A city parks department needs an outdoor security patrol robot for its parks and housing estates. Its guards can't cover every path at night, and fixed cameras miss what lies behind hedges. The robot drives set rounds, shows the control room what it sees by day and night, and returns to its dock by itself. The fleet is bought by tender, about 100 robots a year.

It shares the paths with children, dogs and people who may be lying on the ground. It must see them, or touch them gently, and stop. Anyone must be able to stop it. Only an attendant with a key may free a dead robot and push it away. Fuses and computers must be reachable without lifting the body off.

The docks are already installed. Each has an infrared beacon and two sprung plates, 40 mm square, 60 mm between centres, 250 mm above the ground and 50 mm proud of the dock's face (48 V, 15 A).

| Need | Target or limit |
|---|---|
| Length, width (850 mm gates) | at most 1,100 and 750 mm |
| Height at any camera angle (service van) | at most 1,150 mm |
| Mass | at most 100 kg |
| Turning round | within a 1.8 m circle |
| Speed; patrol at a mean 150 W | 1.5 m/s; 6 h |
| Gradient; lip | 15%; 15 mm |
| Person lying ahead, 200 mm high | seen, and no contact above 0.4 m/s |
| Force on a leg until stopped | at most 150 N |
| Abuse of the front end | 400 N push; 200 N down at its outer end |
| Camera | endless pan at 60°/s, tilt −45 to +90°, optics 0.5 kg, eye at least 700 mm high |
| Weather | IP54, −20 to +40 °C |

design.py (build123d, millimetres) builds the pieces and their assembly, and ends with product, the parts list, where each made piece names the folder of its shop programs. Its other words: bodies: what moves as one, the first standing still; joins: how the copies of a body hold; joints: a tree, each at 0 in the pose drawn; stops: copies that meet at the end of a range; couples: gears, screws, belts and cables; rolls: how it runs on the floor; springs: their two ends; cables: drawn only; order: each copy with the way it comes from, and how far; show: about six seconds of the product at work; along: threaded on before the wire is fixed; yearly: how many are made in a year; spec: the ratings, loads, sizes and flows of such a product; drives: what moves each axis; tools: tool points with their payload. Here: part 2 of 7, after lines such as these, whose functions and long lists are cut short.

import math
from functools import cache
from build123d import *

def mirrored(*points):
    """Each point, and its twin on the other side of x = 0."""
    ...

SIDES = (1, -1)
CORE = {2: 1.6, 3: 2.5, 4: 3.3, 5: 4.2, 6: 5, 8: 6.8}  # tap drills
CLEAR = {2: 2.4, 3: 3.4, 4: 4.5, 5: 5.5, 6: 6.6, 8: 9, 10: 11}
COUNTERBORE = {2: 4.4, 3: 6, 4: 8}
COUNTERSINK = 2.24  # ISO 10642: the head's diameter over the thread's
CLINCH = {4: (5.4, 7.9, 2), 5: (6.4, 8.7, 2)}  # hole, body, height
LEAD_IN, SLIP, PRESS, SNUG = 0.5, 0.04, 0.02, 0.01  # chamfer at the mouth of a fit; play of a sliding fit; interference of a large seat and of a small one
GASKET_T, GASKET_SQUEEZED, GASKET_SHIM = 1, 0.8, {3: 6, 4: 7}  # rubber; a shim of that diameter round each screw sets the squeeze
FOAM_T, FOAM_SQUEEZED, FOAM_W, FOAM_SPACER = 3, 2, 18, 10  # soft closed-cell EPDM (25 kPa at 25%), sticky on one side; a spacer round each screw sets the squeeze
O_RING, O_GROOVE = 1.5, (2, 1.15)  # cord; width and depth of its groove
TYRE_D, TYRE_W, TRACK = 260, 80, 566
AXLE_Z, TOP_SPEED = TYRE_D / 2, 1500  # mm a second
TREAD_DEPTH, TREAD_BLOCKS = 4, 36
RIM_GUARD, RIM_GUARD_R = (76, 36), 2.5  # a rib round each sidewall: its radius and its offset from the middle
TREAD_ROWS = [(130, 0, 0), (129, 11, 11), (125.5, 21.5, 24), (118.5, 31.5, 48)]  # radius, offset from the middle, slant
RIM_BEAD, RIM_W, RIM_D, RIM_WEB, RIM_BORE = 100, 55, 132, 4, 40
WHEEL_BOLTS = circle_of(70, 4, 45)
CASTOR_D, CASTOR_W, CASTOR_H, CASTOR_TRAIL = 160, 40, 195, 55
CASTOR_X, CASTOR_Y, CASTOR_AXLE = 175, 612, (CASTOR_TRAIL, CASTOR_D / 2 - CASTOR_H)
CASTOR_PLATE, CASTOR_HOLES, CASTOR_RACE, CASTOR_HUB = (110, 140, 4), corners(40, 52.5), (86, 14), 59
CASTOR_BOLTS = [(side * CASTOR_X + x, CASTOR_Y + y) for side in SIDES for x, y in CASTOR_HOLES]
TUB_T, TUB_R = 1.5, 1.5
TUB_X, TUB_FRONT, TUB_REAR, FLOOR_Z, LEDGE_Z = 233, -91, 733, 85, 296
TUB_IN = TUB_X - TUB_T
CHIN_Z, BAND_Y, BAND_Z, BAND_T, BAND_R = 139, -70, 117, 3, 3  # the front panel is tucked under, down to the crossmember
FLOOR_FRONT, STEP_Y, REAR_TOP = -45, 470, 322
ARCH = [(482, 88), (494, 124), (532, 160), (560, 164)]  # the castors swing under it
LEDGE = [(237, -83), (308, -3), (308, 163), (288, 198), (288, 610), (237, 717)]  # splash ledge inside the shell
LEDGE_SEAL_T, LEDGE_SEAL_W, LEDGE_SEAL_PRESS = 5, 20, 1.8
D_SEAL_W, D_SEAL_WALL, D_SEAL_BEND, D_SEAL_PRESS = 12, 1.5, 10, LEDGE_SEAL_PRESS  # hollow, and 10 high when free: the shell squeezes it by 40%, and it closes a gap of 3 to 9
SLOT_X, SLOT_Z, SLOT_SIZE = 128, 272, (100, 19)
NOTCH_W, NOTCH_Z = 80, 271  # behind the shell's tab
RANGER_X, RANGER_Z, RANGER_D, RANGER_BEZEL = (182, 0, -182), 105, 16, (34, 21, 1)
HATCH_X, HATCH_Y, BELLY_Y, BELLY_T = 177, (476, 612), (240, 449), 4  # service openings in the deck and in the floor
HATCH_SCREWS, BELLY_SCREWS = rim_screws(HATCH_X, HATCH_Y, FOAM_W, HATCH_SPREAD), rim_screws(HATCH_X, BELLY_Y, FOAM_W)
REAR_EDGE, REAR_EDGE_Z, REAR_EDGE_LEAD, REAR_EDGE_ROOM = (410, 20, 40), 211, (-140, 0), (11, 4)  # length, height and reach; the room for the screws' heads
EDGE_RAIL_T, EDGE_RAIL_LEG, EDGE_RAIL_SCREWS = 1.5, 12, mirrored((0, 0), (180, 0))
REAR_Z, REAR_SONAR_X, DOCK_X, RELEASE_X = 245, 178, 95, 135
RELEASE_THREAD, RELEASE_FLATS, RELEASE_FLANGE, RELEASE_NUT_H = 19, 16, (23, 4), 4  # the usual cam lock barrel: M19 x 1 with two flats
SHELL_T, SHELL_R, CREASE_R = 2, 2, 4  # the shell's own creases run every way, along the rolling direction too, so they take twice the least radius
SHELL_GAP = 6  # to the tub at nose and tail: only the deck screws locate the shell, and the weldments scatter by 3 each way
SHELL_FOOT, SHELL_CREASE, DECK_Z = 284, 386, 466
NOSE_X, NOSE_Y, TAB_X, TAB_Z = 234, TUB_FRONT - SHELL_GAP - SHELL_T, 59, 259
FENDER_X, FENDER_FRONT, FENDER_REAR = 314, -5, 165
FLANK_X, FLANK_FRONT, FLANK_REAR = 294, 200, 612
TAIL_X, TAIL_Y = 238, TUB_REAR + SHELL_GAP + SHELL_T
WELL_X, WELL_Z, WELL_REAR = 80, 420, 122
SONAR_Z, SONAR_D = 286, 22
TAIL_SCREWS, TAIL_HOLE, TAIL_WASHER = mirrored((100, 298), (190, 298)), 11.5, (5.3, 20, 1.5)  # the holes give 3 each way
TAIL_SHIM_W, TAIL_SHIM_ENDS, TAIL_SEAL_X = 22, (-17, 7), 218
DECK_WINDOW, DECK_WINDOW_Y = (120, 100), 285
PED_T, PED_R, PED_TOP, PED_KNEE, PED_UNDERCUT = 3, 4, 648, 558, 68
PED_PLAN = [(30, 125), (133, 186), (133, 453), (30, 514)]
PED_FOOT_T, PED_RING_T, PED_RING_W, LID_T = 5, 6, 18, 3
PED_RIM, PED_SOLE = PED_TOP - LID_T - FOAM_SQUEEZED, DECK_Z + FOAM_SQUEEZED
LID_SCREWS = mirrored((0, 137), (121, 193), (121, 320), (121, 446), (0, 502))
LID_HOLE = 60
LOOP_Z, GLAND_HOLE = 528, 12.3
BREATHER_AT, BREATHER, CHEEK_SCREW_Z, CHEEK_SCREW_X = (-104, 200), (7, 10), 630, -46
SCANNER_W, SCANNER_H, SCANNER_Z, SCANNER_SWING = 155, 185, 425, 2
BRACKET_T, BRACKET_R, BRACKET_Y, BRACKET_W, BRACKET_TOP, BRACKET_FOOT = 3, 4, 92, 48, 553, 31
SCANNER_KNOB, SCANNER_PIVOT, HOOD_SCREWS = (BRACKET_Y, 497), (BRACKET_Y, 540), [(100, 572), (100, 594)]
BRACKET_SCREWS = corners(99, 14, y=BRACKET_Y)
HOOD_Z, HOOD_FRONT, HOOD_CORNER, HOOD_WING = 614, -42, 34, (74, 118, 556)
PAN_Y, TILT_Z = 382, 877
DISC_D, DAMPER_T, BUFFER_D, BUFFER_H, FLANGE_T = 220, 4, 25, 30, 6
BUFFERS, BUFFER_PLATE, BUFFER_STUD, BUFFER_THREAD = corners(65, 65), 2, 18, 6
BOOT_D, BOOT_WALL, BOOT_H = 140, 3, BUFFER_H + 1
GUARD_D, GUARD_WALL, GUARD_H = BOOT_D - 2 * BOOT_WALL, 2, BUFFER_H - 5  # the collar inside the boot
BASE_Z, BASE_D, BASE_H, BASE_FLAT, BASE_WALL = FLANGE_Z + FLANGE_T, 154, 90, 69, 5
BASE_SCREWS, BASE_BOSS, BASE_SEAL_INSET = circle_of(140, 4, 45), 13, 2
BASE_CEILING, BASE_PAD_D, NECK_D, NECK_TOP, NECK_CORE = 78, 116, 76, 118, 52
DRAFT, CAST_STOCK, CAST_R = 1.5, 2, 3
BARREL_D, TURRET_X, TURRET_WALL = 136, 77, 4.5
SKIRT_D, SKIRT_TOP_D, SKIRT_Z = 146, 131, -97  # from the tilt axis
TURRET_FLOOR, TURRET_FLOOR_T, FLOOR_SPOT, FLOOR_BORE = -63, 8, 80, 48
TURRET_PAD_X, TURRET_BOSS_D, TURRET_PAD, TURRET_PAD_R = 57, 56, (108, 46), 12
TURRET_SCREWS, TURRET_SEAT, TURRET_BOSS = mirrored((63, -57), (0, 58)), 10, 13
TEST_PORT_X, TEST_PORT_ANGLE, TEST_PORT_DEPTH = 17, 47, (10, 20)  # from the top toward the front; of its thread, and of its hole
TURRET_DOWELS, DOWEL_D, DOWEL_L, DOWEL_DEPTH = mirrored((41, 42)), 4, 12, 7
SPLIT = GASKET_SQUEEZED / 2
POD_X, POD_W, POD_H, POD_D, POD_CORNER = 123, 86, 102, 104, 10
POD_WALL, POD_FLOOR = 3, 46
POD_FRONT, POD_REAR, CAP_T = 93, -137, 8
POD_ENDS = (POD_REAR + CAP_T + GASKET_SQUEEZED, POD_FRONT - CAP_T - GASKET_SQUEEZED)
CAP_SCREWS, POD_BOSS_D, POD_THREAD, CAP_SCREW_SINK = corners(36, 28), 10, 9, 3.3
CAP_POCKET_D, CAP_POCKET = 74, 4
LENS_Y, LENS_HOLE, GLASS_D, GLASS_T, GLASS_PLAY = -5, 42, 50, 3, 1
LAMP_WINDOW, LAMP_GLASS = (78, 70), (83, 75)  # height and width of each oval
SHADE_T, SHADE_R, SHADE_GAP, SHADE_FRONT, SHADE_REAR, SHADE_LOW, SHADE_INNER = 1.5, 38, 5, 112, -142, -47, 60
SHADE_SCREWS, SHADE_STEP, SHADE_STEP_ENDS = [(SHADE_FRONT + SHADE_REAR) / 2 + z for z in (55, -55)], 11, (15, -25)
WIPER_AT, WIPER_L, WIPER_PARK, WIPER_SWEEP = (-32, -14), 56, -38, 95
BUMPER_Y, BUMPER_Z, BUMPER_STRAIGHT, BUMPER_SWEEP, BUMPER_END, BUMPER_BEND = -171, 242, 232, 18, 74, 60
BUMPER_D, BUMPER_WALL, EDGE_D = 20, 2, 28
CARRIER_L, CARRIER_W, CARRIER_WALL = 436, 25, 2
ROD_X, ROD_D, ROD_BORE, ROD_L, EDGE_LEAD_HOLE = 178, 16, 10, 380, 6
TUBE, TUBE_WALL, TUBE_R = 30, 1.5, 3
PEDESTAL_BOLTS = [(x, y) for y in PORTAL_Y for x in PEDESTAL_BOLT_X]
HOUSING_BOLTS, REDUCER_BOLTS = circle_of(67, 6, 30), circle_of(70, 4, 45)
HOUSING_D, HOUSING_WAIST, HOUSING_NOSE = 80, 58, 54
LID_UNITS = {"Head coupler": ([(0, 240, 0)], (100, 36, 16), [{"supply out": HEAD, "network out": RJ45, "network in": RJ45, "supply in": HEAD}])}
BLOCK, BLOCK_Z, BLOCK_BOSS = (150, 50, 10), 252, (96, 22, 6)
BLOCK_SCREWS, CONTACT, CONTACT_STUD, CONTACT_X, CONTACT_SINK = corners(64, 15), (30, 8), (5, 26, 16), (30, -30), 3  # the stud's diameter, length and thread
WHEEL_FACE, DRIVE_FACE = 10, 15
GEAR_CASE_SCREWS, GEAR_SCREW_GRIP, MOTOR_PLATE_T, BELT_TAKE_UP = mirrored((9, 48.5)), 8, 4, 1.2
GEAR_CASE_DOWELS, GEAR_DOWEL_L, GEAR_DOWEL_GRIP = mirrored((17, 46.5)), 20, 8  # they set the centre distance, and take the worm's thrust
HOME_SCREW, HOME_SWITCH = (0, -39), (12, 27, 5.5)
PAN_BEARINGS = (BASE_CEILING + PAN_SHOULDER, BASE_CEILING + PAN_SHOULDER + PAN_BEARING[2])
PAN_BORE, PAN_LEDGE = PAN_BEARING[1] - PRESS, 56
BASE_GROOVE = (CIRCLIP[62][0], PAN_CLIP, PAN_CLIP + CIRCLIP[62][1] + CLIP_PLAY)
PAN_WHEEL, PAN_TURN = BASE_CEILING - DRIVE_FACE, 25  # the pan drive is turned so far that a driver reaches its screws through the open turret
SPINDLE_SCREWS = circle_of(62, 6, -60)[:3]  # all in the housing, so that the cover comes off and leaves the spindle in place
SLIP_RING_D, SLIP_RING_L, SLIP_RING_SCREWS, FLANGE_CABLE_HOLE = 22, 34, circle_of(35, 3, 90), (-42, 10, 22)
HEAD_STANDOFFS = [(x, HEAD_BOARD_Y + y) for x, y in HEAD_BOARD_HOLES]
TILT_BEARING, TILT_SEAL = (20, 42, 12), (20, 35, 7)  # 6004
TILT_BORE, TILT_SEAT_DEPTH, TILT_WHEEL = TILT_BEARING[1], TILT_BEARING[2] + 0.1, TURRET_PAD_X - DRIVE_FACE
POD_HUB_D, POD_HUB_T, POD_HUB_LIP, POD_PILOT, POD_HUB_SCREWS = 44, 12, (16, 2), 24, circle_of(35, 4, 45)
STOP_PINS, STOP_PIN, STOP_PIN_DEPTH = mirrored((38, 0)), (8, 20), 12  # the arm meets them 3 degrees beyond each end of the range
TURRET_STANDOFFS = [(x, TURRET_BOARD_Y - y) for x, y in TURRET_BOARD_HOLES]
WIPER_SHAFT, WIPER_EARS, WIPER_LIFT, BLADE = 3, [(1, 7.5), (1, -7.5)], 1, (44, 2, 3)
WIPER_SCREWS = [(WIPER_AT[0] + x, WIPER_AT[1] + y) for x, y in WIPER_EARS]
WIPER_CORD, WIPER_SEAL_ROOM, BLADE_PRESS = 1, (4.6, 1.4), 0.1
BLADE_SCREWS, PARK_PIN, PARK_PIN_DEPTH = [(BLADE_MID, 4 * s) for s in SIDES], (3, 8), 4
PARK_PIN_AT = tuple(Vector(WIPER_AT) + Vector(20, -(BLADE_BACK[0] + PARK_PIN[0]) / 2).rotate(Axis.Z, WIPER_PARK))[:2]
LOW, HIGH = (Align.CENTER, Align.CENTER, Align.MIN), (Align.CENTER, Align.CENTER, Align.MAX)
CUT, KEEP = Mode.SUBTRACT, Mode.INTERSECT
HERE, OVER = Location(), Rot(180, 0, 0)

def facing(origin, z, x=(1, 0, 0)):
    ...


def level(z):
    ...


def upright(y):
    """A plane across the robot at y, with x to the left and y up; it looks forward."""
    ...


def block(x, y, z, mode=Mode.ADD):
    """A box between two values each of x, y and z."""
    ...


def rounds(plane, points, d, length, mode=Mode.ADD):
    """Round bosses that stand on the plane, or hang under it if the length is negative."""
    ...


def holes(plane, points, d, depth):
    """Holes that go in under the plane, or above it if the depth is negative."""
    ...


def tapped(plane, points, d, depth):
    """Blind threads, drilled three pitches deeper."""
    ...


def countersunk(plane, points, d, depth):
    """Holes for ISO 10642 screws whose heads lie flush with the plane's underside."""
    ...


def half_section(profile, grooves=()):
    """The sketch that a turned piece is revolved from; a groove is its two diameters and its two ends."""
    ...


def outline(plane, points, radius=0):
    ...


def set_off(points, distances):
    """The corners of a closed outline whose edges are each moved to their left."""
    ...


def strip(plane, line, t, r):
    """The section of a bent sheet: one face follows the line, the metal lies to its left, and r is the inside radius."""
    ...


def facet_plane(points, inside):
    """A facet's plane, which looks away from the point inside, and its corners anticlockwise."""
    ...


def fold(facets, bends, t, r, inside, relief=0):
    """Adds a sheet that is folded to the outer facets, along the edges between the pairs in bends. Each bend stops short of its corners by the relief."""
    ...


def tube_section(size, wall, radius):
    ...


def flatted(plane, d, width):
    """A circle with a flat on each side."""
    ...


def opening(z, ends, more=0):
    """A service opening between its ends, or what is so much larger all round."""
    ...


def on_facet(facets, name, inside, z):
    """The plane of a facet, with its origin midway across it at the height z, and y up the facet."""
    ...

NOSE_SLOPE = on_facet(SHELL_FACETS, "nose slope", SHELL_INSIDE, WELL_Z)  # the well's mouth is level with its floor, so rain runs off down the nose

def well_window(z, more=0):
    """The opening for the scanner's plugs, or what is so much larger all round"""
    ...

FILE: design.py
def make_scanner_well():
    """Welded tight to the shell all round; the seam across its mouth is ground flush with the floor."""
    x, rear, low, top = WELL_X + SHELL_T, WELL_REAR + SHELL_T, WELL_Z - SHELL_T, DECK_Z - SHELL_T
    under = NOSE_SLOPE.offset(-SHELL_T)
    slope_y = lambda z: under.origin.Y + (z - under.origin.Z) * under.y_dir.Y / under.y_dir.Z
    front, knee = under.origin.Y, top - CREASE_R / 2
    wall = lambda x: [(x, front, low), (x, rear, low), (x, rear, top), (x, slope_y(top) + CREASE_R, top), (x, slope_y(knee), knee), (x, slope_y(WELL_Z + SHELL_R + 1), WELL_Z + SHELL_R + 1)]
    facets = {"floor": [(x, front, low), (x, rear, low), (-x, rear, low), (-x, front, low)], "left": wall(x), "right": wall(-x), "back": [(x, rear, low), (x, rear, top), (-x, rear, top), (-x, rear, low)]}
    with BuildPart() as well:
        fold(facets, [("floor", "left"), ("floor", "right"), ("floor", "back")], SHELL_T, SHELL_R, (0, 0, DECK_Z))
        extrude(well_window(WELL_Z), amount=-SHELL_T, mode=CUT)
    return well.part


# ---------------------------------------------------------------- blue tub
def make_tub():
    reach = max(x for x, _ in LEDGE)
    bend_low, bend_high = FLOOR_Z + TUB_T + TUB_R, LEDGE_Z - TUB_T - TUB_R
    section = [(-reach, LEDGE_Z - TUB_T), (-TUB_X, LEDGE_Z - TUB_T), (-TUB_X, FLOOR_Z), (TUB_X, FLOOR_Z), (TUB_X, LEDGE_Z - TUB_T), (reach, LEDGE_Z - TUB_T)]
    side = [(TUB_FRONT, bend_high), (TUB_FRONT, CHIN_Z), (BAND_Y, BAND_Z), (BAND_Y, bend_low), (FLOOR_FRONT, bend_low), (FLOOR_FRONT, FLOOR_Z - 1), (STEP_Y + TUB_T, FLOOR_Z - 1), (STEP_Y + TUB_T, bend_low), *ARCH,
            (TUB_REAR, ARCH[-1][1]), (TUB_REAR, bend_high), (LEDGE[-1][1], bend_high), (LEDGE[-1][1], LEDGE_Z + 1), (LEDGE[0][1], LEDGE_Z + 1), (LEDGE[0][1], bend_high)]
    with BuildPart() as tub:
        extrude(strip(Plane.XZ, section, TUB_T, TUB_R), amount=TUB_REAR, both=True)
        extrude(outline(Plane.YZ, side), amount=reach, both=True, mode=KEEP)
        for s in SIDES:
            extrude(outline(level(LEDGE_Z), [(s * x, y) for x, y in [*LEDGE, (reach + 1, LEDGE[-1][1]), (reach + 1, LEDGE[0][1])]]), amount=TUB_T, dir=(0, 0, -1), mode=CUT)
        axle = facing((TUB_X, 0, AXLE_Z), (1, 0, 0), (0, 0, -1))
        holes(axle, [(0, 0)], HOUSING_NOSE + 1, 2 * TUB_X)
        holes(axle, HOUSING_BOLTS, CLEAR[6] + 0.4, 2 * TUB_X)
        extrude(opening(FLOOR_Z, BELLY_Y), amount=TUB_T, mode=CUT)
        holes(level(FLOOR_Z), BELLY_SCREWS, CLINCH[5][0], -TUB_T)
    return tub.part


def make_front_panel():
    with BuildPart() as panel:
        extrude(strip(Plane.YZ, [(TUB_FRONT, LEDGE_Z), (TUB_FRONT, CHIN_Z), (BAND_Y, BAND_Z)], TUB_T, TUB_R), amount=TUB_IN, both=True)
        with BuildSketch(upright(TUB_FRONT)):
            with Locations(*mirrored((SLOT_X, SLOT_Z))):
                RectangleRounded(SLOT_SIZE[0] + 0.2, SLOT_SIZE[1] + 0.2, 2)
            with Locations((0, LEDGE_Z)):
                RectangleRounded(NOTCH_W, 2 * (LEDGE_Z - NOTCH_Z), 6)
            with Locations(*mirrored((ROD_X, BUMPER_Z))):
                Circle(ROD_D / 2 + 1)
        extrude(amount=-TUB_T, mode=CUT)
    return panel.part


def make_crossmember():
    with BuildPart() as member:
        extrude(strip(Plane.YZ, [(BAND_Y, BAND_Z), (BAND_Y, FLOOR_Z), (FLOOR_FRONT, FLOOR_Z)], BAND_T, BAND_R), amount=TUB_IN, both=True)
        holes(upright(BAND_Y), [(x, RANGER_Z) for x in RANGER_X], RANGER_D + 0.2, BAND_T)
    return member.part


def make_rear_panel():
    """Steps up over the castors"""
    floor = FLOOR_Z + TUB_T
    with BuildPart() as panel:
        extrude(strip(Plane.YZ, [(STEP_Y + TUB_T, floor), (STEP_Y + TUB_T, CASTOR_H), (TUB_REAR, CASTOR_H), (TUB_REAR, REAR_TOP)], TUB_T, TUB_R), amount=TUB_IN, both=True)
        chamfer(panel.edges().filter_by(Axis.Y).group_by(Axis.Z)[0], TUB_R)
        holes(level(CASTOR_H), CASTOR_BOLTS, CLEAR[10] + 1, -TUB_T)
        with BuildSketch(upright(TUB_REAR)):
            with Locations(*TAIL_SCREWS):
                Circle(CLINCH[5][0] / 2)
            with Locations((0, BLOCK_Z)):
                RectangleRounded(BLOCK_BOSS[0] + 0.6, BLOCK_BOSS[1] + 0.6, 5)
                with Locations(*BLOCK_SCREWS):
                    Circle(CLINCH[5][0] / 2)
            with Locations((0, REAR_EDGE_Z)):
                with Locations(*EDGE_RAIL_SCREWS):
                    Circle(CLINCH[5][0] / 2)
                with Locations(REAR_EDGE_LEAD):
                    Circle(EDGE_LEAD_HOLE / 2)
        extrude(amount=TUB_T, mode=CUT)
        for points, d in ((mirrored((REAR_SONAR_X, REAR_Z)), SONAR_D), (mirrored((DOCK_X, REAR_Z)), RANGER_D)):
            holes(upright(TUB_REAR), points, d + 0.2, -TUB_T)
        extrude(flatted(facing((RELEASE_X, TUB_REAR, REAR_Z), (0, -1, 0)), RELEASE_THREAD + 0.3, RELEASE_FLATS + 0.3), amount=TUB_T, mode=CUT)
    return panel.part


def make_edge_rail():
    """The channel that holds the rear edge, with its back on y = 0"""
    half = REAR_EDGE[1] / 2 + EDGE_RAIL_T
    with BuildPart() as rail:
        extrude(strip(Plane.YZ, [(EDGE_RAIL_LEG, half), (0, half), (0, -half), (EDGE_RAIL_LEG, -half)], EDGE_RAIL_T, EDGE_RAIL_T), amount=REAR_EDGE[0] / 2, both=True)
        holes(upright(0), EDGE_RAIL_SCREWS, CLEAR[5], EDGE_RAIL_T)
        holes(upright(0), [REAR_EDGE_LEAD], EDGE_LEAD_HOLE, EDGE_RAIL_T)
    return rail.part


def make_rear_edge():
    """A hollow pressure-sensitive rubber edge that gives 25 after it has switched; it stands proud of the charging contacts"""
    length, height, reach = REAR_EDGE
    with BuildPart() as edge:
        block((-length / 2, length / 2), (EDGE_RAIL_T, EDGE_RAIL_T + reach), (-height / 2, height / 2))
        fillet(edge.edges().filter_by(Axis.X).group_by(Axis.Y)[-1], height / 2 - 1)
        fillet(edge.edges().filter_by(Axis.X).group_by(Axis.Y)[0], EDGE_RAIL_T)
        block((-length / 2, length / 2), (0, EDGE_RAIL_T + REAR_EDGE_ROOM[1]), (-REAR_EDGE_ROOM[0] / 2, REAR_EDGE_ROOM[0] / 2), CUT)
        with BuildSketch(Plane.YZ):
            with Locations((EDGE_RAIL_T + reach / 2 + 2, 0)):
                SlotOverall(reach - 10, height - 6)
        extrude(amount=length / 2, both=True, mode=CUT)
        sleeve = upright(-TUB_T - 2)
        rounds(sleeve, [REAR_EDGE_LEAD], EDGE_LEAD_HOLE - 0.2, -TUB_T - EDGE_RAIL_T - REAR_EDGE_ROOM[1] - 3)  # for its lead
        holes(sleeve, [REAR_EDGE_LEAD], 4, reach / 2)
    return edge.part


def make_ledge_seal():
    """Lies under the tub's ledge and presses on the shell's wall, and at its ends on the tub's; turned over, it serves on the other side"""
    wall = [(NOSE_X, NOSE_Y), (FENDER_X, FENDER_FRONT), (FENDER_X, FENDER_REAR), (FLANK_X, FLANK_FRONT), (FLANK_X, FLANK_REAR), (TAIL_X, TAIL_Y)]
    beside_tub = lambda front, rear: outline(Plane.XY, [(TUB_X - 0.5, front), (FENDER_X, front), (FENDER_X, rear), (TUB_X - 0.5, rear)])
    with BuildPart() as seal:
        with BuildSketch():
            add(outline(Plane.XY, set_off(wall, [SHELL_T - LEDGE_SEAL_PRESS] * 5 + [-5])) & beside_tub(NOSE_Y + 1, TAIL_Y - 1))
            add(outline(Plane.XY, set_off(wall, [LEDGE_SEAL_W] * 5 + [-20])) & beside_tub(LEDGE[0][1] + 15, LEDGE[-1][1] - 17), mode=CUT)
        extrude(amount=LEDGE_SEAL_T / 2, both=True)
    return seal.part


def d_seal(panel, step_x, middle_z):
    """A hollow strip on a panel, as the shell squeezes it; its round back leads the shell's edge in. It meets a ledge seal at each end, and steps to another height between them."""
    end_z, height = LEDGE_Z - D_SEAL_W / 2, SHELL_GAP + D_SEAL_PRESS
    half = [(TUB_X, end_z), (step_x, end_z), (step_x, middle_z)]
    with BuildLine(panel) as path:
        FilletPolyline(*half, *[(-x, z) for x, z in half[::-1]], radius=D_SEAL_BEND)
    with BuildSketch(facing(panel.from_local_coords(half[0]), panel.x_dir, (0, 0, 1))) as section:
        with Locations((0, height / 2)):
            Rectangle(D_SEAL_W, height)
            fillet(section.vertices().group_by(Axis.Y)[-1], height / 2)
            SlotOverall(D_SEAL_W - 2 * D_SEAL_WALL, height - 2 * D_SEAL_WALL, mode=CUT)
    return section.sketch, path.line


def make_nose_seal():
    """Lies between the front panel and the shell, and goes round the notch"""
    with BuildPart() as seal:
        sweep(*d_seal(upright(TUB_FRONT), (NOTCH_W + D_SEAL_W) / 2 + 1, NOTCH_Z - D_SEAL_W / 2))
    return seal.part


def make_tail_seal():
    """Lies between the rear panel and the shell, and passes over the tail screws"""
    with BuildPart() as seal:
        sweep(*d_seal(Plane(REAR_FACE), TAIL_SEAL_X, REAR_TOP - D_SEAL_W / 2))
    return seal.part


def make_tail_shim():
    """Pushed up round a tail screw once the deck screws are tight. It is cut in each thickness from 1 to 6, and one or two are taken to fill the gap as it comes"""
    low, high = TAIL_SHIM_ENDS
    with BuildPart() as shim:
        with BuildSketch() as blank:
            with Locations((0, (low + high) / 2)):
                Rectangle(TAIL_SHIM_W, high - low)
            SlotCenterPoint((0, high), (0, 0), CLEAR[6], mode=CUT)
            fillet(blank.vertices().filter_by(lambda corner: abs(corner.Y) > high - 1), 2)
        extrude(amount=SHELL_GAP)
    return shim.part


# ---------------------------------------------------------------- pedestal and scanner mount
def pedestal_facets():
    top = [(x, y, PED_RIM) for x, y in PED_PLAN]
    knee = [(x, y, PED_KNEE) for x, y in PED_PLAN]
    foot = [(x, y - PED_UNDERCUT * (k > 1), DECK_Z) for k, (x, y) in enumerate(PED_PLAN)]
    other = lambda points: [(-x, y, z) for x, y, z in points]
    across = lambda points: points + other(points[::-1])
    side = {"cheek": [top[0], top[1], foot[1], foot[0]], "side": [top[1], top[2], knee[2], foot[2], foot[1]], "shoulder": [top[2], top[3], knee[3], knee[2]], "haunch": [knee[2], knee[3], foot[3], foot[2]]}
    return {"nose": across([top[0], foot[0]]), "back": across([top[3], knee[3]]), "undercut": across([knee[3], foot[3]]),
            **{"left " + name: points for name, points in side.items()}, **{"right " + name: other(points) for name, points in side.items()}}


PED_FACETS, PED_INSIDE = pedestal_facets(), (0, 300, PED_KNEE)
PED_HAUNCH = on_facet(PED_FACETS, "left haunch", PED_INSIDE, LOOP_Z)
PED_CHEEK = on_facet(PED_FACETS, "right cheek", PED_INSIDE, CHEEK_SCREW_Z)
PED_OUTLINE = PED_PLAN + [(-x, y) for x, y in PED_PLAN[::-1]]


def make_pedestal_front():
    with BuildPart() as front:
        fold(PED_FACETS, [pair for side in ("left ", "right ") for pair in (("nose", side + "cheek"), (side + "cheek", side + "side"))], PED_T, PED_R, PED_INSIDE)
        holes(PED_CHEEK, [(CHEEK_SCREW_X, 0)], CLEAR[5], PED_T)
    return front.part


def make_pedestal_back():
    with BuildPart() as back:
        fold(PED_FACETS, [("back", "undercut"), *[pair for side in ("left ", "right ") for pair in (("back", side + "shoulder"), ("undercut", side + "haunch"))]], PED_T, PED_R, PED_INSIDE)
        holes(PED_HAUNCH, [(0, 0)], GLAND_HOLE, PED_T)
    return back.part


def pedestal_sole(z, inset):
    """The pedestal's outline at the deck, set in from its inner faces."""
    plan = [(x, y - PED_UNDERCUT * (y > PAN_Y)) for x, y in PED_OUTLINE]
    slants = [abs(facet_plane(PED_FACETS[name], PED_INSIDE)[0].z_dir.Z) for name in ("left cheek", "left side", "left haunch", "undercut", "right haunch", "right side", "right cheek", "nose")]
    return outline(level(z), set_off(plan, [PED_T * math.sqrt(1 - s * s) + inset for s in slants]), PED_R + 1)


def make_pedestal_foot():
    """Welded into the pedestal; its bolts bear on washers that are as thick as the squeezed gasket"""
    with BuildPart() as foot:
        extrude(pedestal_sole(PED_SOLE, 0.05), amount=PED_FOOT_T, dir=(0, 0, 1))
        with BuildSketch(level(PED_SOLE)):
            with Locations((0, DECK_WINDOW_Y)):
                RectangleRounded(*DECK_WINDOW, 15)
        extrude(amount=PED_FOOT_T, mode=CUT)
        holes(level(PED_SOLE), PEDESTAL_BOLTS, CLEAR[8], -PED_FOOT_T)
    return foot.part


def make_foot_gasket():
    with BuildPart() as gasket:
        extrude(pedestal_sole(DECK_Z, 1), amount=FOAM_T, dir=(0, 0, 1))
        extrude(pedestal_sole(DECK_Z, 1 + FOAM_W), amount=FOAM_T, dir=(0, 0, 1), mode=CUT)
    return gasket.part


def pedestal_frame(z, outside):
    """The flat ring at the pedestal's top, set in from its outer faces."""
    with BuildSketch(level(z)) as frame:
        add(outline(Plane.XY, set_off(PED_OUTLINE, [outside] * 8), PED_R + PED_T + 1 - outside))
        add(outline(Plane.XY, set_off(PED_OUTLINE, [PED_T + PED_RING_W] * 8), 10), mode=CUT)
    return frame.sketch


def make_pedestal_ring():
    """Welded into the top of the pedestal, for the lid's screws"""
    with BuildPart() as ring:
        extrude(pedestal_frame(PED_RIM, PED_T + 0.05), amount=PED_RING_T, dir=(0, 0, -1))
        holes(level(PED_RIM), LID_SCREWS, 5, PED_RING_T)
    return ring.part


def make_lid_gasket():
    with BuildPart() as gasket:
        extrude(pedestal_frame(PED_RIM, 0.5), amount=FOAM_T, dir=(0, 0, 1))
        holes(level(PED_RIM), LID_SCREWS, FOAM_SPACER, -FOAM_T)
    return gasket.part


def make_pedestal_lid():
    with BuildPart() as lid:
        extrude(outline(level(PED_TOP), PED_OUTLINE, PED_R + PED_T), amount=LID_T, dir=(0, 0, -1))
        holes(level(PED_TOP), LID_SCREWS, CLEAR[5], LID_T)
        holes(level(PED_TOP), [(x, PAN_Y + y) for x, y in BUFFERS], CLEAR[6], LID_T)
        holes(level(PED_TOP), [(0, PAN_Y)], LID_HOLE, LID_T)
        holes(level(PED_TOP), [BREATHER_AT], 5, LID_T)
        holes(level(PED_TOP), unit_screws(LID_UNITS), 4, LID_T)  # studs of the head's coupler
    return lid.part


def make_scanner_bracket():
    """Serves on either side. The scanner swings about the upper screw to level its beam, and the knob clamps it."""
    x = SCANNER_W / 2
    with BuildPart() as bracket:
        extrude(strip(Plane.XZ, [(x, BRACKET_TOP), (x, DECK_Z), (x + BRACKET_FOOT, DECK_Z)], BRACKET_T, BRACKET_R), amount=BRACKET_W / 2, both=True)
        fillet(bracket.edges().filter_by(Axis.X).group_by(Axis.Z)[-1], 8)
        fillet(bracket.edges().filter_by(Axis.Z).group_by(Axis.X)[-1], 5)
        holes(level(DECK_Z), [(px, py - BRACKET_Y) for px, py in BRACKET_SCREWS if px > 0], CLEAR[5], -BRACKET_T)
        holes(Plane.YZ.offset(x), [(0, SCANNER_PIVOT[1])], CLEAR[5], -BRACKET_T)
        with BuildSketch(Plane.YZ.offset(x)):
            with Locations((0, SCANNER_KNOB[1])):
                SlotOverall(5 + 2 * round((SCANNER_PIVOT[1] - SCANNER_KNOB[1]) * math.sin(math.radians(SCANNER_SWING)), 1), CLEAR[5])
        extrude(amount=BRACKET_T, mode=CUT)
    return bracket.part


def make_scanner_hood():
    x, (front, rear, low) = SCANNER_W / 2 + SHELL_T, HOOD_WING
    eave, bend = x - SHELL_T - SHELL_R, HOOD_Z - SHELL_T - SHELL_R
    with BuildPart() as hood:
        extrude(strip(upright(rear), [(x, low), (x, HOOD_Z), (-x, HOOD_Z), (-x, low)], SHELL_T, SHELL_R), amount=rear - HOOD_FRONT, dir=(0, -1, 0))
        with BuildSketch(Plane.YZ):  # the sides stay clear of the beam
            Polygon((HOOD_FRONT, low), (front, low), (front, bend - 22), (front - 12, bend - 9), (HOOD_FRONT, bend - 9), align=None)
        extrude(amount=x, both=True, mode=CUT)
        for s in SIDES:
            nose = HOOD_FRONT + HOOD_CORNER
            extrude(outline(level(HOOD_Z), [(s * (eave - HOOD_CORNER), HOOD_FRONT), (s * eave, nose), (s * x, nose), (s * x, HOOD_FRONT)]), amount=HOOD_Z - low, dir=(0, 0, -1), mode=CUT)
        holes(Plane.YZ.offset(x), HOOD_SCREWS, CLEAR[5], 2 * x)
    return hood.part


# ---------------------------------------------------------------- head: damper, base and turret
def make_damper_plate():
    with BuildPart() as plate:
        Cylinder(DISC_D / 2, DAMPER_T, align=LOW)
        holes(Plane.XY, BUFFERS, CLEAR[6], -DAMPER_T)
        holes(Plane.XY, [(0, 0)], LID_HOLE, -DAMPER_T)
    return plate.part


def make_damper_collar():
    """Welded on the damper plate; it keeps the boot in place, and water and fingers out"""
    with BuildPart() as collar:
        with BuildSketch():
            Circle(GUARD_D / 2)
            Circle(GUARD_D / 2 - GUARD_WALL, mode=CUT)
        extrude(amount=GUARD_H)
    return collar.part


def make_damper_boot():
    with BuildPart() as boot:
        with BuildSketch():
            Circle(BOOT_D / 2)
            Circle(BOOT_D / 2 - BOOT_WALL, mode=CUT)
        extrude(amount=BOOT_H)
    return boot.part


def base_rim(z, inset):
    """The outline of the base's rim, set in from the outside."""
    with BuildSketch(level(z)) as rim:
        Circle(BASE_D / 2 - inset)
        with Locations((0, inset - BASE_FLAT)):
            Rectangle(BASE_D, BASE_D, align=(Align.CENTER, Align.MAX), mode=CUT)
        fillet(rim.vertices().filter_by(lambda corner: corner.Y < -1), 12 - inset)
    return rim.sketch


def make_head_flange():
    with BuildPart() as flange:
        Cylinder(DISC_D / 2, FLANGE_T, align=LOW)
        holes(Plane.XY, BUFFERS, CLEAR[6], -FLANGE_T)
        holes(Plane.XY, [(0, 0)], SLIP_RING_D + 0.4, -FLANGE_T)
        holes(Plane.XY, [FLANGE_CABLE_HOLE[:2]], FLANGE_CABLE_HOLE[2], -FLANGE_T)
        holes(Plane.XY, SLIP_RING_SCREWS + HEAD_STANDOFFS, 3, -FLANGE_T)
        countersunk(Plane.XY, BASE_SCREWS, 6, FLANGE_T)
        outer, inner = [base_rim(FLANGE_T, BASE_SEAL_INSET - s * O_GROOVE[0] / 2) for s in SIDES]
        extrude(outer - inner, amount=-O_GROOVE[1], mode=CUT)  # for the base's O-ring
    return flange.part


def lean(height):
    """How far a cast wall leans in over that height."""
    return height * math.tan(math.radians(DRAFT))


def drafted(plane, points, d, length, mode=Mode.ADD):
    """Cast bosses on the plane that narrow from d as they rise."""
    with Locations(*[plane.location * Location(p) for p in points]):
        Cone(d / 2, d / 2 - lean(length), length, align=LOW, mode=mode)


def flat_front(y, low, high):
    """All that lies ahead of the base's flat, which leans back from y."""
    return outline(Plane.YZ, [(-y, low), (-y + lean(high - low), high), (-BASE_D, high), (-BASE_D, low)])


@cache
def pan_base_casting():
    """With stock on the rim, the ceiling's pad, the neck's top and the bore."""
    low, roof, pad, top = -CAST_STOCK, BASE_H - BASE_WALL - 1, BASE_CEILING - CAST_STOCK, NECK_TOP + CAST_STOCK
    with BuildPart() as room:
        drafted(level(low), [(0, 0)], BASE_D - 2 * BASE_WALL, roof - low)
        extrude(flat_front(BASE_FLAT - BASE_WALL, low, roof), amount=BASE_D, both=True, mode=CUT)
        fillet(room.faces().sort_by(Axis.Z)[-1].edges(), CAST_R)
        with Locations((0, 0, pad)):
            Cone(BASE_PAD_D / 2 - 2, BASE_PAD_D / 2 - 1, roof - pad, align=LOW, mode=CUT)
        fillet(room.edges().filter_by(GeomType.CIRCLE).filter_by(lambda e: abs(e.radius - BASE_PAD_D / 2 + 1) < 1e-3), 2)
        with Locations(*[(x, y, low) for x, y in BASE_SCREWS]):
            Cone(BASE_BOSS / 2, BASE_BOSS / 2 + lean(roof - low), roof - low, align=LOW, mode=CUT)
    with BuildPart() as casting:
        drafted(level(low), [(0, 0)], BASE_D, BASE_H - low)
        extrude(flat_front(BASE_FLAT, low, BASE_H), amount=BASE_D, both=True, mode=CUT)
        fillet(casting.faces().sort_by(Axis.Z)[-1].edges(), 2)
        drafted(level(BASE_H), [(0, 0)], NECK_D, top - BASE_H)
        fillet(casting.edges().filter_by(GeomType.CIRCLE).filter_by(lambda e: abs(e.radius - NECK_D / 2) < 1e-3), CAST_R)
        add(room.part, mode=CUT)
        drafted(level(pad), [(0, 0)], NECK_CORE, top - pad, CUT)
    return casting.part


def pan_turned(points):
    """Points of the pan drive, as they lie in the base."""
    return [tuple(Vector(p).rotate(Axis.Z, PAN_TURN))[:2] for p in points]

def make_pan_base():
    with BuildPart() as base:
        add(pan_base_casting())
        holes(Plane.XY, [(0, 0)], BASE_D + 2, CAST_STOCK)  # rim
        holes(level(NECK_TOP), [(0, 0)], NECK_D + 2, -CAST_STOCK)
        holes(level(BASE_CEILING), [(0, 0)], BASE_PAD_D + 2, CAST_STOCK)  # seat of the worm drive
        revolve(half_section([(0, BASE_CEILING), (PAN_LEDGE, BASE_CEILING), (PAN_LEDGE, PAN_BEARINGS[0]), (PAN_BORE, PAN_BEARINGS[0]), (PAN_BORE, NECK_TOP - LEAD_IN), (PAN_BORE + 2 * LEAD_IN, NECK_TOP), (0, NECK_TOP)]), mode=CUT)
        holes(level(BASE_GROOVE[2]), [(0, 0)], BASE_GROOVE[0], BASE_GROOVE[2] - BASE_GROOVE[1])
        tapped(Plane.XY, BASE_SCREWS, 6, -14)
        tapped(level(BASE_CEILING), pan_turned([HOME_SCREW]), 3, -6.5)
        holes(level(BASE_CEILING), pan_turned(GEAR_CASE_SCREWS), CLEAR[4], BASE_CEILING - BASE_H)
        holes(level(BASE_CEILING + GEAR_SCREW_GRIP), pan_turned(GEAR_CASE_SCREWS), COUNTERBORE[4], -10)
        holes(level(BASE_CEILING), pan_turned(GEAR_CASE_DOWELS), DOWEL_D - PRESS, BASE_CEILING - BASE_H)
    return base.part


@cache
def turret_casting():
    """Half of the turret, open at x = 0, about the tilt axis. One pattern serves both halves."""
    rim, wall, end = SKIRT_Z - CAST_STOCK, TURRET_WALL, TURRET_X - TURRET_WALL - 0.5
    start, split = SPLIT - CAST_STOCK, Plane.YZ.offset(SPLIT - CAST_STOCK)
    above, below = TURRET_FLOOR + TURRET_FLOOR_T, TURRET_FLOOR - 1.5
    with BuildPart() as room:
        drafted(split.offset(-1), [(0, 0)], BARREL_D - 2 * wall, end - start + 1)
        fillet(room.faces().sort_by(Axis.X)[-1].edges(), CAST_R)
        with Locations((start, 0, rim - 2)):
            Cone(SKIRT_D / 2 - wall, SKIRT_TOP_D / 2 - wall, 2 - rim, align=LOW)
        extrude(outline(Plane.XZ, [(start - 2, above), (TURRET_X, above + lean(TURRET_X)), (TURRET_X, below - lean(TURRET_X)), (start - 2, below)]), amount=SKIRT_D, both=True, mode=CUT)
        fillet(room.edges().filter_by(lambda e: below - 3 < e.center().Z < below and e.bounding_box().size.Z < 3 and e.center().X > start + 2), 2)
        with BuildSketch(Plane.YZ.offset(TURRET_PAD_X - CAST_STOCK)):  # bearing boss, with a pad for the worm drive
            Circle(TURRET_BOSS_D / 2)
            RectangleRounded(*TURRET_PAD, TURRET_PAD_R)
        extrude(amount=TURRET_X - TURRET_PAD_X, taper=-2 * DRAFT, mode=CUT)
        fillet(room.edges(Select.LAST).filter_by_position(Axis.X, end - 0.01, end + 0.01), 2)
        for y, z in TURRET_SCREWS + TURRET_DOWELS:  # each boss runs out into the wall
            with BuildSketch(split):
                with Locations(Location((y, z), math.degrees(math.atan2(max(z, 0), y))) * Pos(TURRET_BOSS / 2, 0)):
                    SlotCenterToCenter(TURRET_BOSS, TURRET_BOSS)
            extrude(amount=TURRET_X, taper=-DRAFT, mode=CUT)
    with BuildPart() as casting:
        drafted(split, [(0, 0)], BARREL_D, TURRET_X - start)
        fillet(casting.faces().sort_by(Axis.X)[-1].edges(), 4)
        with Locations((start, 0, rim)):
            Cone(SKIRT_D / 2, SKIRT_TOP_D / 2, -rim, align=LOW)
        block((start - SKIRT_D, start), (-SKIRT_D, SKIRT_D), (rim - 1, BARREL_D), CUT)
        extrude(outline(Plane.XZ, [(start, rim), (TURRET_X, rim + lean(TURRET_X) / 1.5), (TURRET_X, rim - 1), (start, rim - 1)]), amount=SKIRT_D, both=True, mode=CUT)
        add(room.part, mode=CUT)
    return casting.part


def turret_half(dowel_hole):
    """What is machined alike on both halves."""
    inner, seat = Plane.YZ.offset(SPLIT), TURRET_PAD_X + TILT_SEAT_DEPTH
    add(turret_casting())
    block((-5, SPLIT), (-SKIRT_D, SKIRT_D), (-SKIRT_D, SKIRT_D), CUT)
    block((0, TURRET_X), (-SKIRT_D, SKIRT_D), (SKIRT_Z - 5, SKIRT_Z), CUT)
    with BuildSketch(Plane.YZ.offset(TURRET_PAD_X)) as pad:
        Circle(TURRET_BOSS_D / 2 + 2)
        RectangleRounded(TURRET_PAD[0] + 2, TURRET_PAD[1] + 4, TURRET_PAD_R + 1)
    extrude(pad.sketch, amount=-CAST_STOCK, mode=CUT)
    holes(Plane.YZ.offset(TURRET_X), [(0, 0)], TILT_SEAL[1], TURRET_X)
    holes(Plane.YZ.offset(seat), [(0, 0)], TILT_BORE, TILT_SEAT_DEPTH)
    with Locations(Plane.YZ.offset(TURRET_PAD_X)):
        Cone(TILT_BORE / 2 + LEAD_IN, TILT_BORE / 2, LEAD_IN, align=LOW, mode=CUT)
    holes(inner, TURRET_DOWELS, dowel_hole, -DOWEL_DEPTH)
    holes(level(TURRET_FLOOR), [(0, 0)], FLOOR_SPOT, 5)
    holes(level(TURRET_FLOOR), [(0, 0)], FLOOR_BORE, -TURRET_FLOOR_T - 2)


TILT_DRIVE = facing((TILT_WHEEL, 0, 0), (1, 0, 0), (0, 0, -1))
TEST_PORT = Plane(Rot(TEST_PORT_ANGLE, 0, 0) * Pos(TEST_PORT_X, 0, BARREL_D / 2 - lean(TEST_PORT_X + CAST_STOCK)) * OVER)  # it looks into the turret


def make_turret_housing():
    """The left half, which carries the tilt drive and the port for the leak test."""
    with BuildPart() as housing:
        turret_half(DOWEL_D - PRESS)
        holes(Plane.YZ.offset(SPLIT), TURRET_SCREWS, CLEAR[4], -TURRET_SEAT)
        holes(Plane.YZ.offset(TURRET_SEAT), TURRET_SCREWS, COUNTERBORE[4] - 0.4, -TURRET_X)
        pad = TILT_DRIVE.offset(DRIVE_FACE)
        holes(pad, GEAR_CASE_SCREWS, CLEAR[4], -GEAR_SCREW_GRIP)
        holes(pad.offset(GEAR_SCREW_GRIP), GEAR_CASE_SCREWS, COUNTERBORE[4], -20)
        holes(pad, GEAR_CASE_DOWELS, DOWEL_D - PRESS, TURRET_PAD_X - TURRET_X)
        tapped(pad, [HOME_SCREW, *TURRET_STANDOFFS], 3, -6.5)
        holes(TEST_PORT, [(0, 0)], COUNTERSINK * 4, 1)
        with Locations(TEST_PORT):
            Cone(COUNTERSINK * 2, 2, (COUNTERSINK - 1) * 2, align=LOW, mode=CUT)
        for d, depth in zip((4, CORE[4]), TEST_PORT_DEPTH):
            holes(TEST_PORT, [(0, 0)], d, -depth)
        holes(level(TURRET_FLOOR), SPINDLE_SCREWS, 5, -TURRET_FLOOR_T - 2)
    return housing.part


def make_turret_cover():
    """The right half, which carries the tilt's stop pins and comes off for its belt."""
    with BuildPart() as cover:
        turret_half(DOWEL_D + SLIP)
        tapped(Plane.YZ.offset(SPLIT), TURRET_SCREWS, 4, -11)
        holes(Plane.YZ.offset(TURRET_PAD_X), STOP_PINS, STOP_PIN[0] - PRESS, -STOP_PIN_DEPTH)
    return cover.part


def turret_section(inset, low, high=BARREL_D):
    """The turret's outline at its split, set in from the outside, between two heights."""
    with BuildSketch() as section:
        Circle(BARREL_D / 2 - inset)
        Polygon((SKIRT_D / 2 - inset, SKIRT_Z - CAST_STOCK), (SKIRT_TOP_D / 2 - inset, 0), (inset - SKIRT_TOP_D / 2, 0), (inset - SKIRT_D / 2, SKIRT_Z - CAST_STOCK), align=None)
        with Locations((0, (low + high) / 2)):
            Rectangle(2 * SKIRT_D, high - low, mode=KEEP)
    return section.sketch


def make_turret_gasket():
    with BuildPart() as gasket:
        with BuildSketch():
            add(turret_section(0.2, SKIRT_Z))
            add(turret_section(TURRET_WALL, TURRET_FLOOR + TURRET_FLOOR_T), mode=CUT)
            add(turret_section(TURRET_WALL, SKIRT_Z - 1, TURRET_FLOOR), mode=CUT)
            with Locations((0, TURRET_FLOOR)):
                Rectangle(FLOOR_BORE + 0.4, 3 * TURRET_FLOOR_T, mode=CUT)
            with Locations(*TURRET_SCREWS, *TURRET_DOWELS):
                Circle(TURRET_BOSS / 2 - 0.5)
                Circle(CLEAR[4] / 2, mode=CUT)
            with Locations(*TURRET_SCREWS):
                Circle(GASKET_SHIM[4] / 2, mode=CUT)
        extrude(amount=GASKET_T)
    return gasket.part


# ---------------------------------------------------------------- head: pods
def pod_outline(z):
    with BuildSketch(level(z)) as sketch:
        Circle(POD_D / 2)
        Rectangle(POD_W, POD_H, mode=KEEP)
        fillet(sketch.vertices(), POD_CORNER)
    return sketch.sketch


def pod_room(z):
    with BuildSketch(level(z)) as sketch:
        Circle(POD_D / 2 - POD_WALL)
        Rectangle(POD_W - 2 * POD_WALL, 2 * POD_FLOOR, mode=KEEP)
        with Locations(*CAP_SCREWS):
            Circle(POD_BOSS_D / 2, mode=CUT)
        fillet(sketch.vertices(), 1.5)
    return sketch.sketch


POD_SIDE, POD_TOP = facing((-POD_W / 2, 0, 0), (-1, 0, 0), (0, 0, 1)), facing((0, POD_H / 2, 0), (0, 1, 0), (0, 0, 1))


def make_pod_body():
    """An extrusion with one void and four solid bosses, which are drilled and tapped blind at both ends. Turned over, it serves on the other side."""
    rear, front = POD_ENDS
    with BuildPart() as body:
        extrude(pod_outline(rear), amount=front - rear)
        extrude(pod_room(rear), amount=front - rear, mode=CUT)
        tapped(level(front), CAP_SCREWS, 3, POD_THREAD)
        tapped(level(rear), CAP_SCREWS, 3, -POD_THREAD)
        holes(POD_SIDE, [(0, 0)], POD_PILOT, POD_WALL)
        countersunk(Plane(POD_SIDE.location * OVER), POD_HUB_SCREWS, 4, POD_WALL)
        holes(POD_TOP, [(z, 0) for z in SHADE_SCREWS], CLEAR[4], POD_H)
    return body.part


def pod_cap():
    """A cap with its inner face on z = 0."""
    extrude(pod_outline(0), amount=CAP_T)
    holes(level(CAP_T), CAP_SCREWS, CLEAR[3], CAP_T)
    holes(level(CAP_T), CAP_SCREWS, COUNTERBORE[3], CAP_SCREW_SINK)


def make_rear_cap():
    with BuildPart() as cap:
        pod_cap()
        holes(Plane.XY, [(0, 0)], CAP_POCKET_D, -CAP_POCKET)
    return cap.part


def make_camera_cap():
    with BuildPart() as cap:
        pod_cap()
        holes(level(CAP_T), [(0, LENS_Y)], LENS_HOLE, CAP_T)
        holes(level(CAP_T), [(0, LENS_Y)], GLASS_D + GLASS_PLAY, GLASS_T)  # the window lies flush, for the wiper
        holes(level(CAP_T), [WIPER_AT], WIPER_SHAFT + 0.1, CAP_T)
        holes(Plane.XY, [WIPER_AT], WIPER_SEAL_ROOM[0], -WIPER_SEAL_ROOM[1])
        tapped(Plane.XY, WIPER_SCREWS, 2, -4.5)
        holes(level(CAP_T), [PARK_PIN_AT], PARK_PIN[0] - PRESS, PARK_PIN_DEPTH)
    return cap.part


def oval(size, more=0):
    """An upright oval of that height and width, or so much larger."""
    with BuildSketch() as sketch:
        SlotOverall(size[0] + more, size[1] + more, rotation=90)
    return sketch.sketch


def make_lamp_cap():
    """The seat of the glass stays inside the pod's bosses, so the cap squeezes the whole gasket, with 2 of rubber round each shim."""
    with BuildPart() as cap:
        pod_cap()
        extrude(oval(LAMP_WINDOW), amount=CAP_T, mode=CUT)
        extrude(oval(LAMP_GLASS, GLASS_PLAY), amount=GLASS_T + 0.5, mode=CUT)
    return cap.part


def make_pod_gasket():
    with BuildPart() as gasket:
        extrude(pod_outline(0), amount=GASKET_T)
        extrude(pod_room(0), amount=GASKET_T, mode=CUT)
        holes(Plane.XY, CAP_SCREWS, GASKET_SHIM[3], -GASKET_T)
    return gasket.part


def make_sunshade():
    """Covers the lamp pod's top and outer side; its lower edge steps up toward the back."""
    x, y = POD_W / 2 + SHADE_GAP - 2 + SHADE_T, POD_H / 2 + SHADE_GAP + SHADE_T
    turn, outer = math.radians(SHADE_INNER), SHADE_R + SHADE_T
    knee = outer - x - outer * math.tan(turn / 2)
    leg = outer * math.tan(turn / 2) + 3
    start, end, rear = [z - (SHADE_FRONT + SHADE_REAR) / 2 for z in (*SHADE_STEP_ENDS, SHADE_REAR)]
    with BuildPart() as shade:
        extrude(strip(Plane.XY, [(x, SHADE_LOW), (x, y), (knee, y), (knee - leg * math.cos(turn), y - leg * math.sin(turn))], SHADE_T, SHADE_R), amount=(SHADE_FRONT - SHADE_REAR) / 2, both=True)
        extrude(outline(Plane.YZ, [(SHADE_LOW, start), (SHADE_LOW + SHADE_STEP, end), (SHADE_LOW + SHADE_STEP, rear), (SHADE_LOW, rear)]), amount=x, both=True, mode=CUT)
        across = shade.edges().filter_by(GeomType.LINE).filter_by(lambda e: abs(e.length - SHADE_T) < 0.01)
        fillet(across.filter_by_position(Axis.Y, SHADE_LOW - 1, SHADE_LOW + SHADE_STEP + 1), 8)
        fillet(across.group_by(Axis.X)[0], 2.5)
        holes(POD_TOP.offset(SHADE_GAP), [(z - (SHADE_FRONT + SHADE_REAR) / 2, 0) for z in SHADE_SCREWS], CLEAR[4], -SHADE_T)
    return shade.part


def make_camera_sunshade():
    with BuildPart() as shade:
        add(mirror(make_sunshade(), Plane.YZ, mode=Mode.PRIVATE))
    return shade.part


# ---------------------------------------------------------------- bumper
def bumper_path(more=0):
    """The bar's centre line: straight, with both ends swept back."""
    turn = math.radians(BUMPER_SWEEP)
    corner = BUMPER_STRAIGHT + BUMPER_BEND * math.tan(turn / 2)
    leg = BUMPER_END + BUMPER_BEND * math.tan(turn / 2) + more
    tip = (corner + leg * math.cos(turn), leg * math.sin(turn))
    with BuildLine() as path:
        FilletPolyline((-tip[0], tip[1]), (-corner, 0), (corner, 0), tip, radius=BUMPER_BEND)
    return path.wire()


def bumper_section(path, d, bore=0):
    with BuildSketch(facing(path @ 0, path % 0, (0, 0, 1))) as section:
        Circle(d / 2)
        if bore:
            Circle(bore / 2, mode=CUT)
    return section.sketch


def make_bumper_tube():
    path = bumper_path()
    with BuildPart() as tube:
        sweep(bumper_section(path, BUMPER_D, BUMPER_D - 2 * BUMPER_WALL), path)
        holes(upright(-BUMPER_D), [(ROD_X, 0)], EDGE_LEAD_HOLE, 2 * BUMPER_D)  # for the safety edge's lead
    return tube.part


def make_safety_edge():
    """A pressure-sensitive rubber edge with moulded ends, open at the back."""
    path, longer = bumper_path(0.5), bumper_path(6)
    with BuildSketch(facing(path @ 0, path % 0, (0, 0, 1))) as opening:
        Circle(BUMPER_D / 2)
        with Locations((0, -BUMPER_D / 4)):
            Rectangle(2 * EDGE_D, EDGE_D, align=(Align.CENTER, Align.MAX))
    with BuildPart() as edge:
        sweep(bumper_section(longer, EDGE_D), longer)
        fillet(edge.faces().filter_by(GeomType.PLANE).edges(), 5)
        sweep(opening.sketch, path, mode=CUT)
        rounds(upright(BUMPER_D / 2 + CARRIER_WALL), [(ROD_X, 0)], EDGE_LEAD_HOLE - 0.2, BUMPER_D + CARRIER_WALL + 1)  # sleeve of its lead
        holes(upright(BUMPER_D / 2 + CARRIER_WALL), [(ROD_X, 0)], 4, -BUMPER_D - CARRIER_WALL)
    return edge.part


def make_bumper_carrier():
    with BuildPart() as carrier:
        extrude(Plane.YZ * tube_section(CARRIER_W, CARRIER_WALL, TUBE_R), amount=CARRIER_L / 2, both=True)
        holes(upright(CARRIER_W / 2), mirrored((ROD_X, 0)), ROD_D + 0.1, -CARRIER_WALL)
        holes(upright(-CARRIER_W / 2), [(ROD_X, 0)], EDGE_LEAD_HOLE, CARRIER_WALL)
    return carrier.part


def make_carrier_plug():
    """A ribbed plug; the tube's end lies on z = 0."""
    inside = CARRIER_W - 2 * CARRIER_WALL
    with BuildPart() as plug:
        for size, radius, low, height in [(CARRIER_W, TUBE_R, 0, 4), (inside - 2.4, 0.5, -13, 13), *[(inside, TUBE_R - CARRIER_WALL, -2.8 * k, 0.9) for k in (1, 2, 3, 4)]]:
            with BuildSketch(level(low)):
                RectangleRounded(size, size, radius)
            extrude(amount=height)
        Box(inside - 5.6, inside - 5.6, 13, align=HIGH, mode=CUT)
        fillet(plug.faces().sort_by(Axis.Z)[-1].edges(), 1.6)
    return plug.part


# ---------------------------------------------------------------- bought units that show
def make_tyre():
    w, bead, flange, crown = TYRE_W / 2, RIM_BEAD / 2, RIM_W / 2, TYRE_D / 2 - TREAD_DEPTH
    blocks = []
    for row, (r, z, slant) in enumerate(TREAD_ROWS):
        for s in SIDES if row else (1,):
            with BuildPart() as lug:
                extrude(outline(facing((r, 0, s * z), (math.cos(math.radians(slant)), 0, s * math.sin(math.radians(slant))), (0, 1, 0)), [(8.4, 0), (0, 8.4), (-8.4, 0), (0, -8.4)]), amount=-TREAD_DEPTH - 4)
                if not row:
                    Cylinder(TYRE_D / 2, TYRE_W, rotation=(0, 0, 180), mode=KEEP)
            blocks += [Rot(0, 0, 360 * (k + row % 2 / 2) / TREAD_BLOCKS) * lug.part for k in range(TREAD_BLOCKS)]
    with BuildPart() as tyre:
        with BuildSketch(Plane.XZ.rotated((0, 0, 2))):
            with BuildLine():
                for s in SIDES:
                    Polyline((bead, s * flange), (RIM_D / 2 - 4, s * flange), (RIM_D / 2 + 3, s * (flange + 6)))
                    ThreePointArc((RIM_D / 2 + 3, s * (flange + 6)), (90, s * w), (107, s * (w - 3.5)))
                    Polyline((107, s * (w - 3.5)), (crown - 6.5, s * (w - 14.5)), (crown - 2.5, s * 15), (crown, s * 4.5))
                Line((bead, flange), (bead, -flange))
                Line((crown, 4.5), (crown, -4.5))
            make_face()
            with Locations(*[(RIM_GUARD[0], s * RIM_GUARD[1]) for s in SIDES]):
                Circle(RIM_GUARD_R)
            with Locations((88, 0)):
                Circle(31, mode=CUT)
        revolve()
        add(blocks)
    return tyre.part


def make_rim():
    """A split steel rim for 4 inch tyres, with the tube's valve."""
    w, bead = RIM_W / 2, RIM_BEAD
    half = [(RIM_BORE, RIM_WEB / 2), (bead - 11, RIM_WEB / 2), (bead - 4, 6), (bead - 4, w), (bead, w + 2), (RIM_D - 10, w + 2), (RIM_D - 3, w + 5), (RIM_D, w + 3.4), (RIM_D - 8, w), (bead, w)]
    with BuildPart() as rim:
        revolve(half_section(half + [(d, -z) for d, z in half[::-1]]))
        holes(level(RIM_WEB), WHEEL_BOLTS, CLEAR[8], 2 * RIM_WEB)
        rounds(facing((bead / 2 - 1.5, 0, 10), (-0.4, 0, 1), (0, 1, 0)), [(0, -4)], 7, 24)
    return rim.part


def make_castor_plate():
    length, width, t = CASTOR_PLATE
    with BuildPart() as plate:
        with BuildSketch():
            RectangleRounded(length, width, 9)
        extrude(amount=-t)
        holes(Plane.XY, CASTOR_HOLES, CLEAR[10], t)
        revolve(half_section([(0, -t), (62, -t), (79, -10.3), (14, -10.3), (14, -22.2), (22, -22.2), (18, -25.5), (0, -25.5)]))  # upper race and king pin
    return plate.part


def make_castor_fork():
    t = CASTOR_PLATE[2]
    x, top = CASTOR_HUB / 2 + t, -t - CASTOR_RACE[1]
    with BuildPart() as fork:
        extrude(strip(Plane.XZ, [(x, -CASTOR_H), (x, top), (-x, top), (-x, -CASTOR_H)], t, t), amount=CASTOR_D, both=True)
        with BuildSketch(Plane.YZ):
            with Locations(CASTOR_AXLE):
                Circle(15)
            with Locations((0, top - CASTOR_RACE[1] / 2)):
                Rectangle(CASTOR_RACE[0] - 16, CASTOR_RACE[1])
            make_hull()
        extrude(amount=x, both=True, mode=KEEP)
        revolve(half_section([(0, top), (CASTOR_RACE[0], top), (79, -10.5), (0, -10.5)]))  # lower race
        holes(Plane.XY, [(0, 0)], 14.2, 30)
        rounds(Plane.YZ.offset(-x), [CASTOR_AXLE], 12, 2 * x)
        for s in SIDES:
            with BuildSketch(Plane.YZ.offset(s * x)):
                with Locations(CASTOR_AXLE):
                    RegularPolygon(9, 6, major_radius=False)
            extrude(amount=s * 7)
    return fork.part


def make_castor_wheel():
    w = CASTOR_W / 2
    half = [(12.2, CASTOR_HUB / 2 - 0.2), (26, CASTOR_HUB / 2 - 0.2), (32, 8), (92, 8), (100, w - 2), (112, w - 2), (114, w)]
    with BuildPart() as wheel:
        revolve(half_section(half + [(CASTOR_D, w), (CASTOR_D, -w)] + [(d, -z) for d, z in half[::-1]]))
        fillet(wheel.edges().filter_by(GeomType.CIRCLE).group_by(SortBy.RADIUS)[-1], w - 4)
    return wheel.part
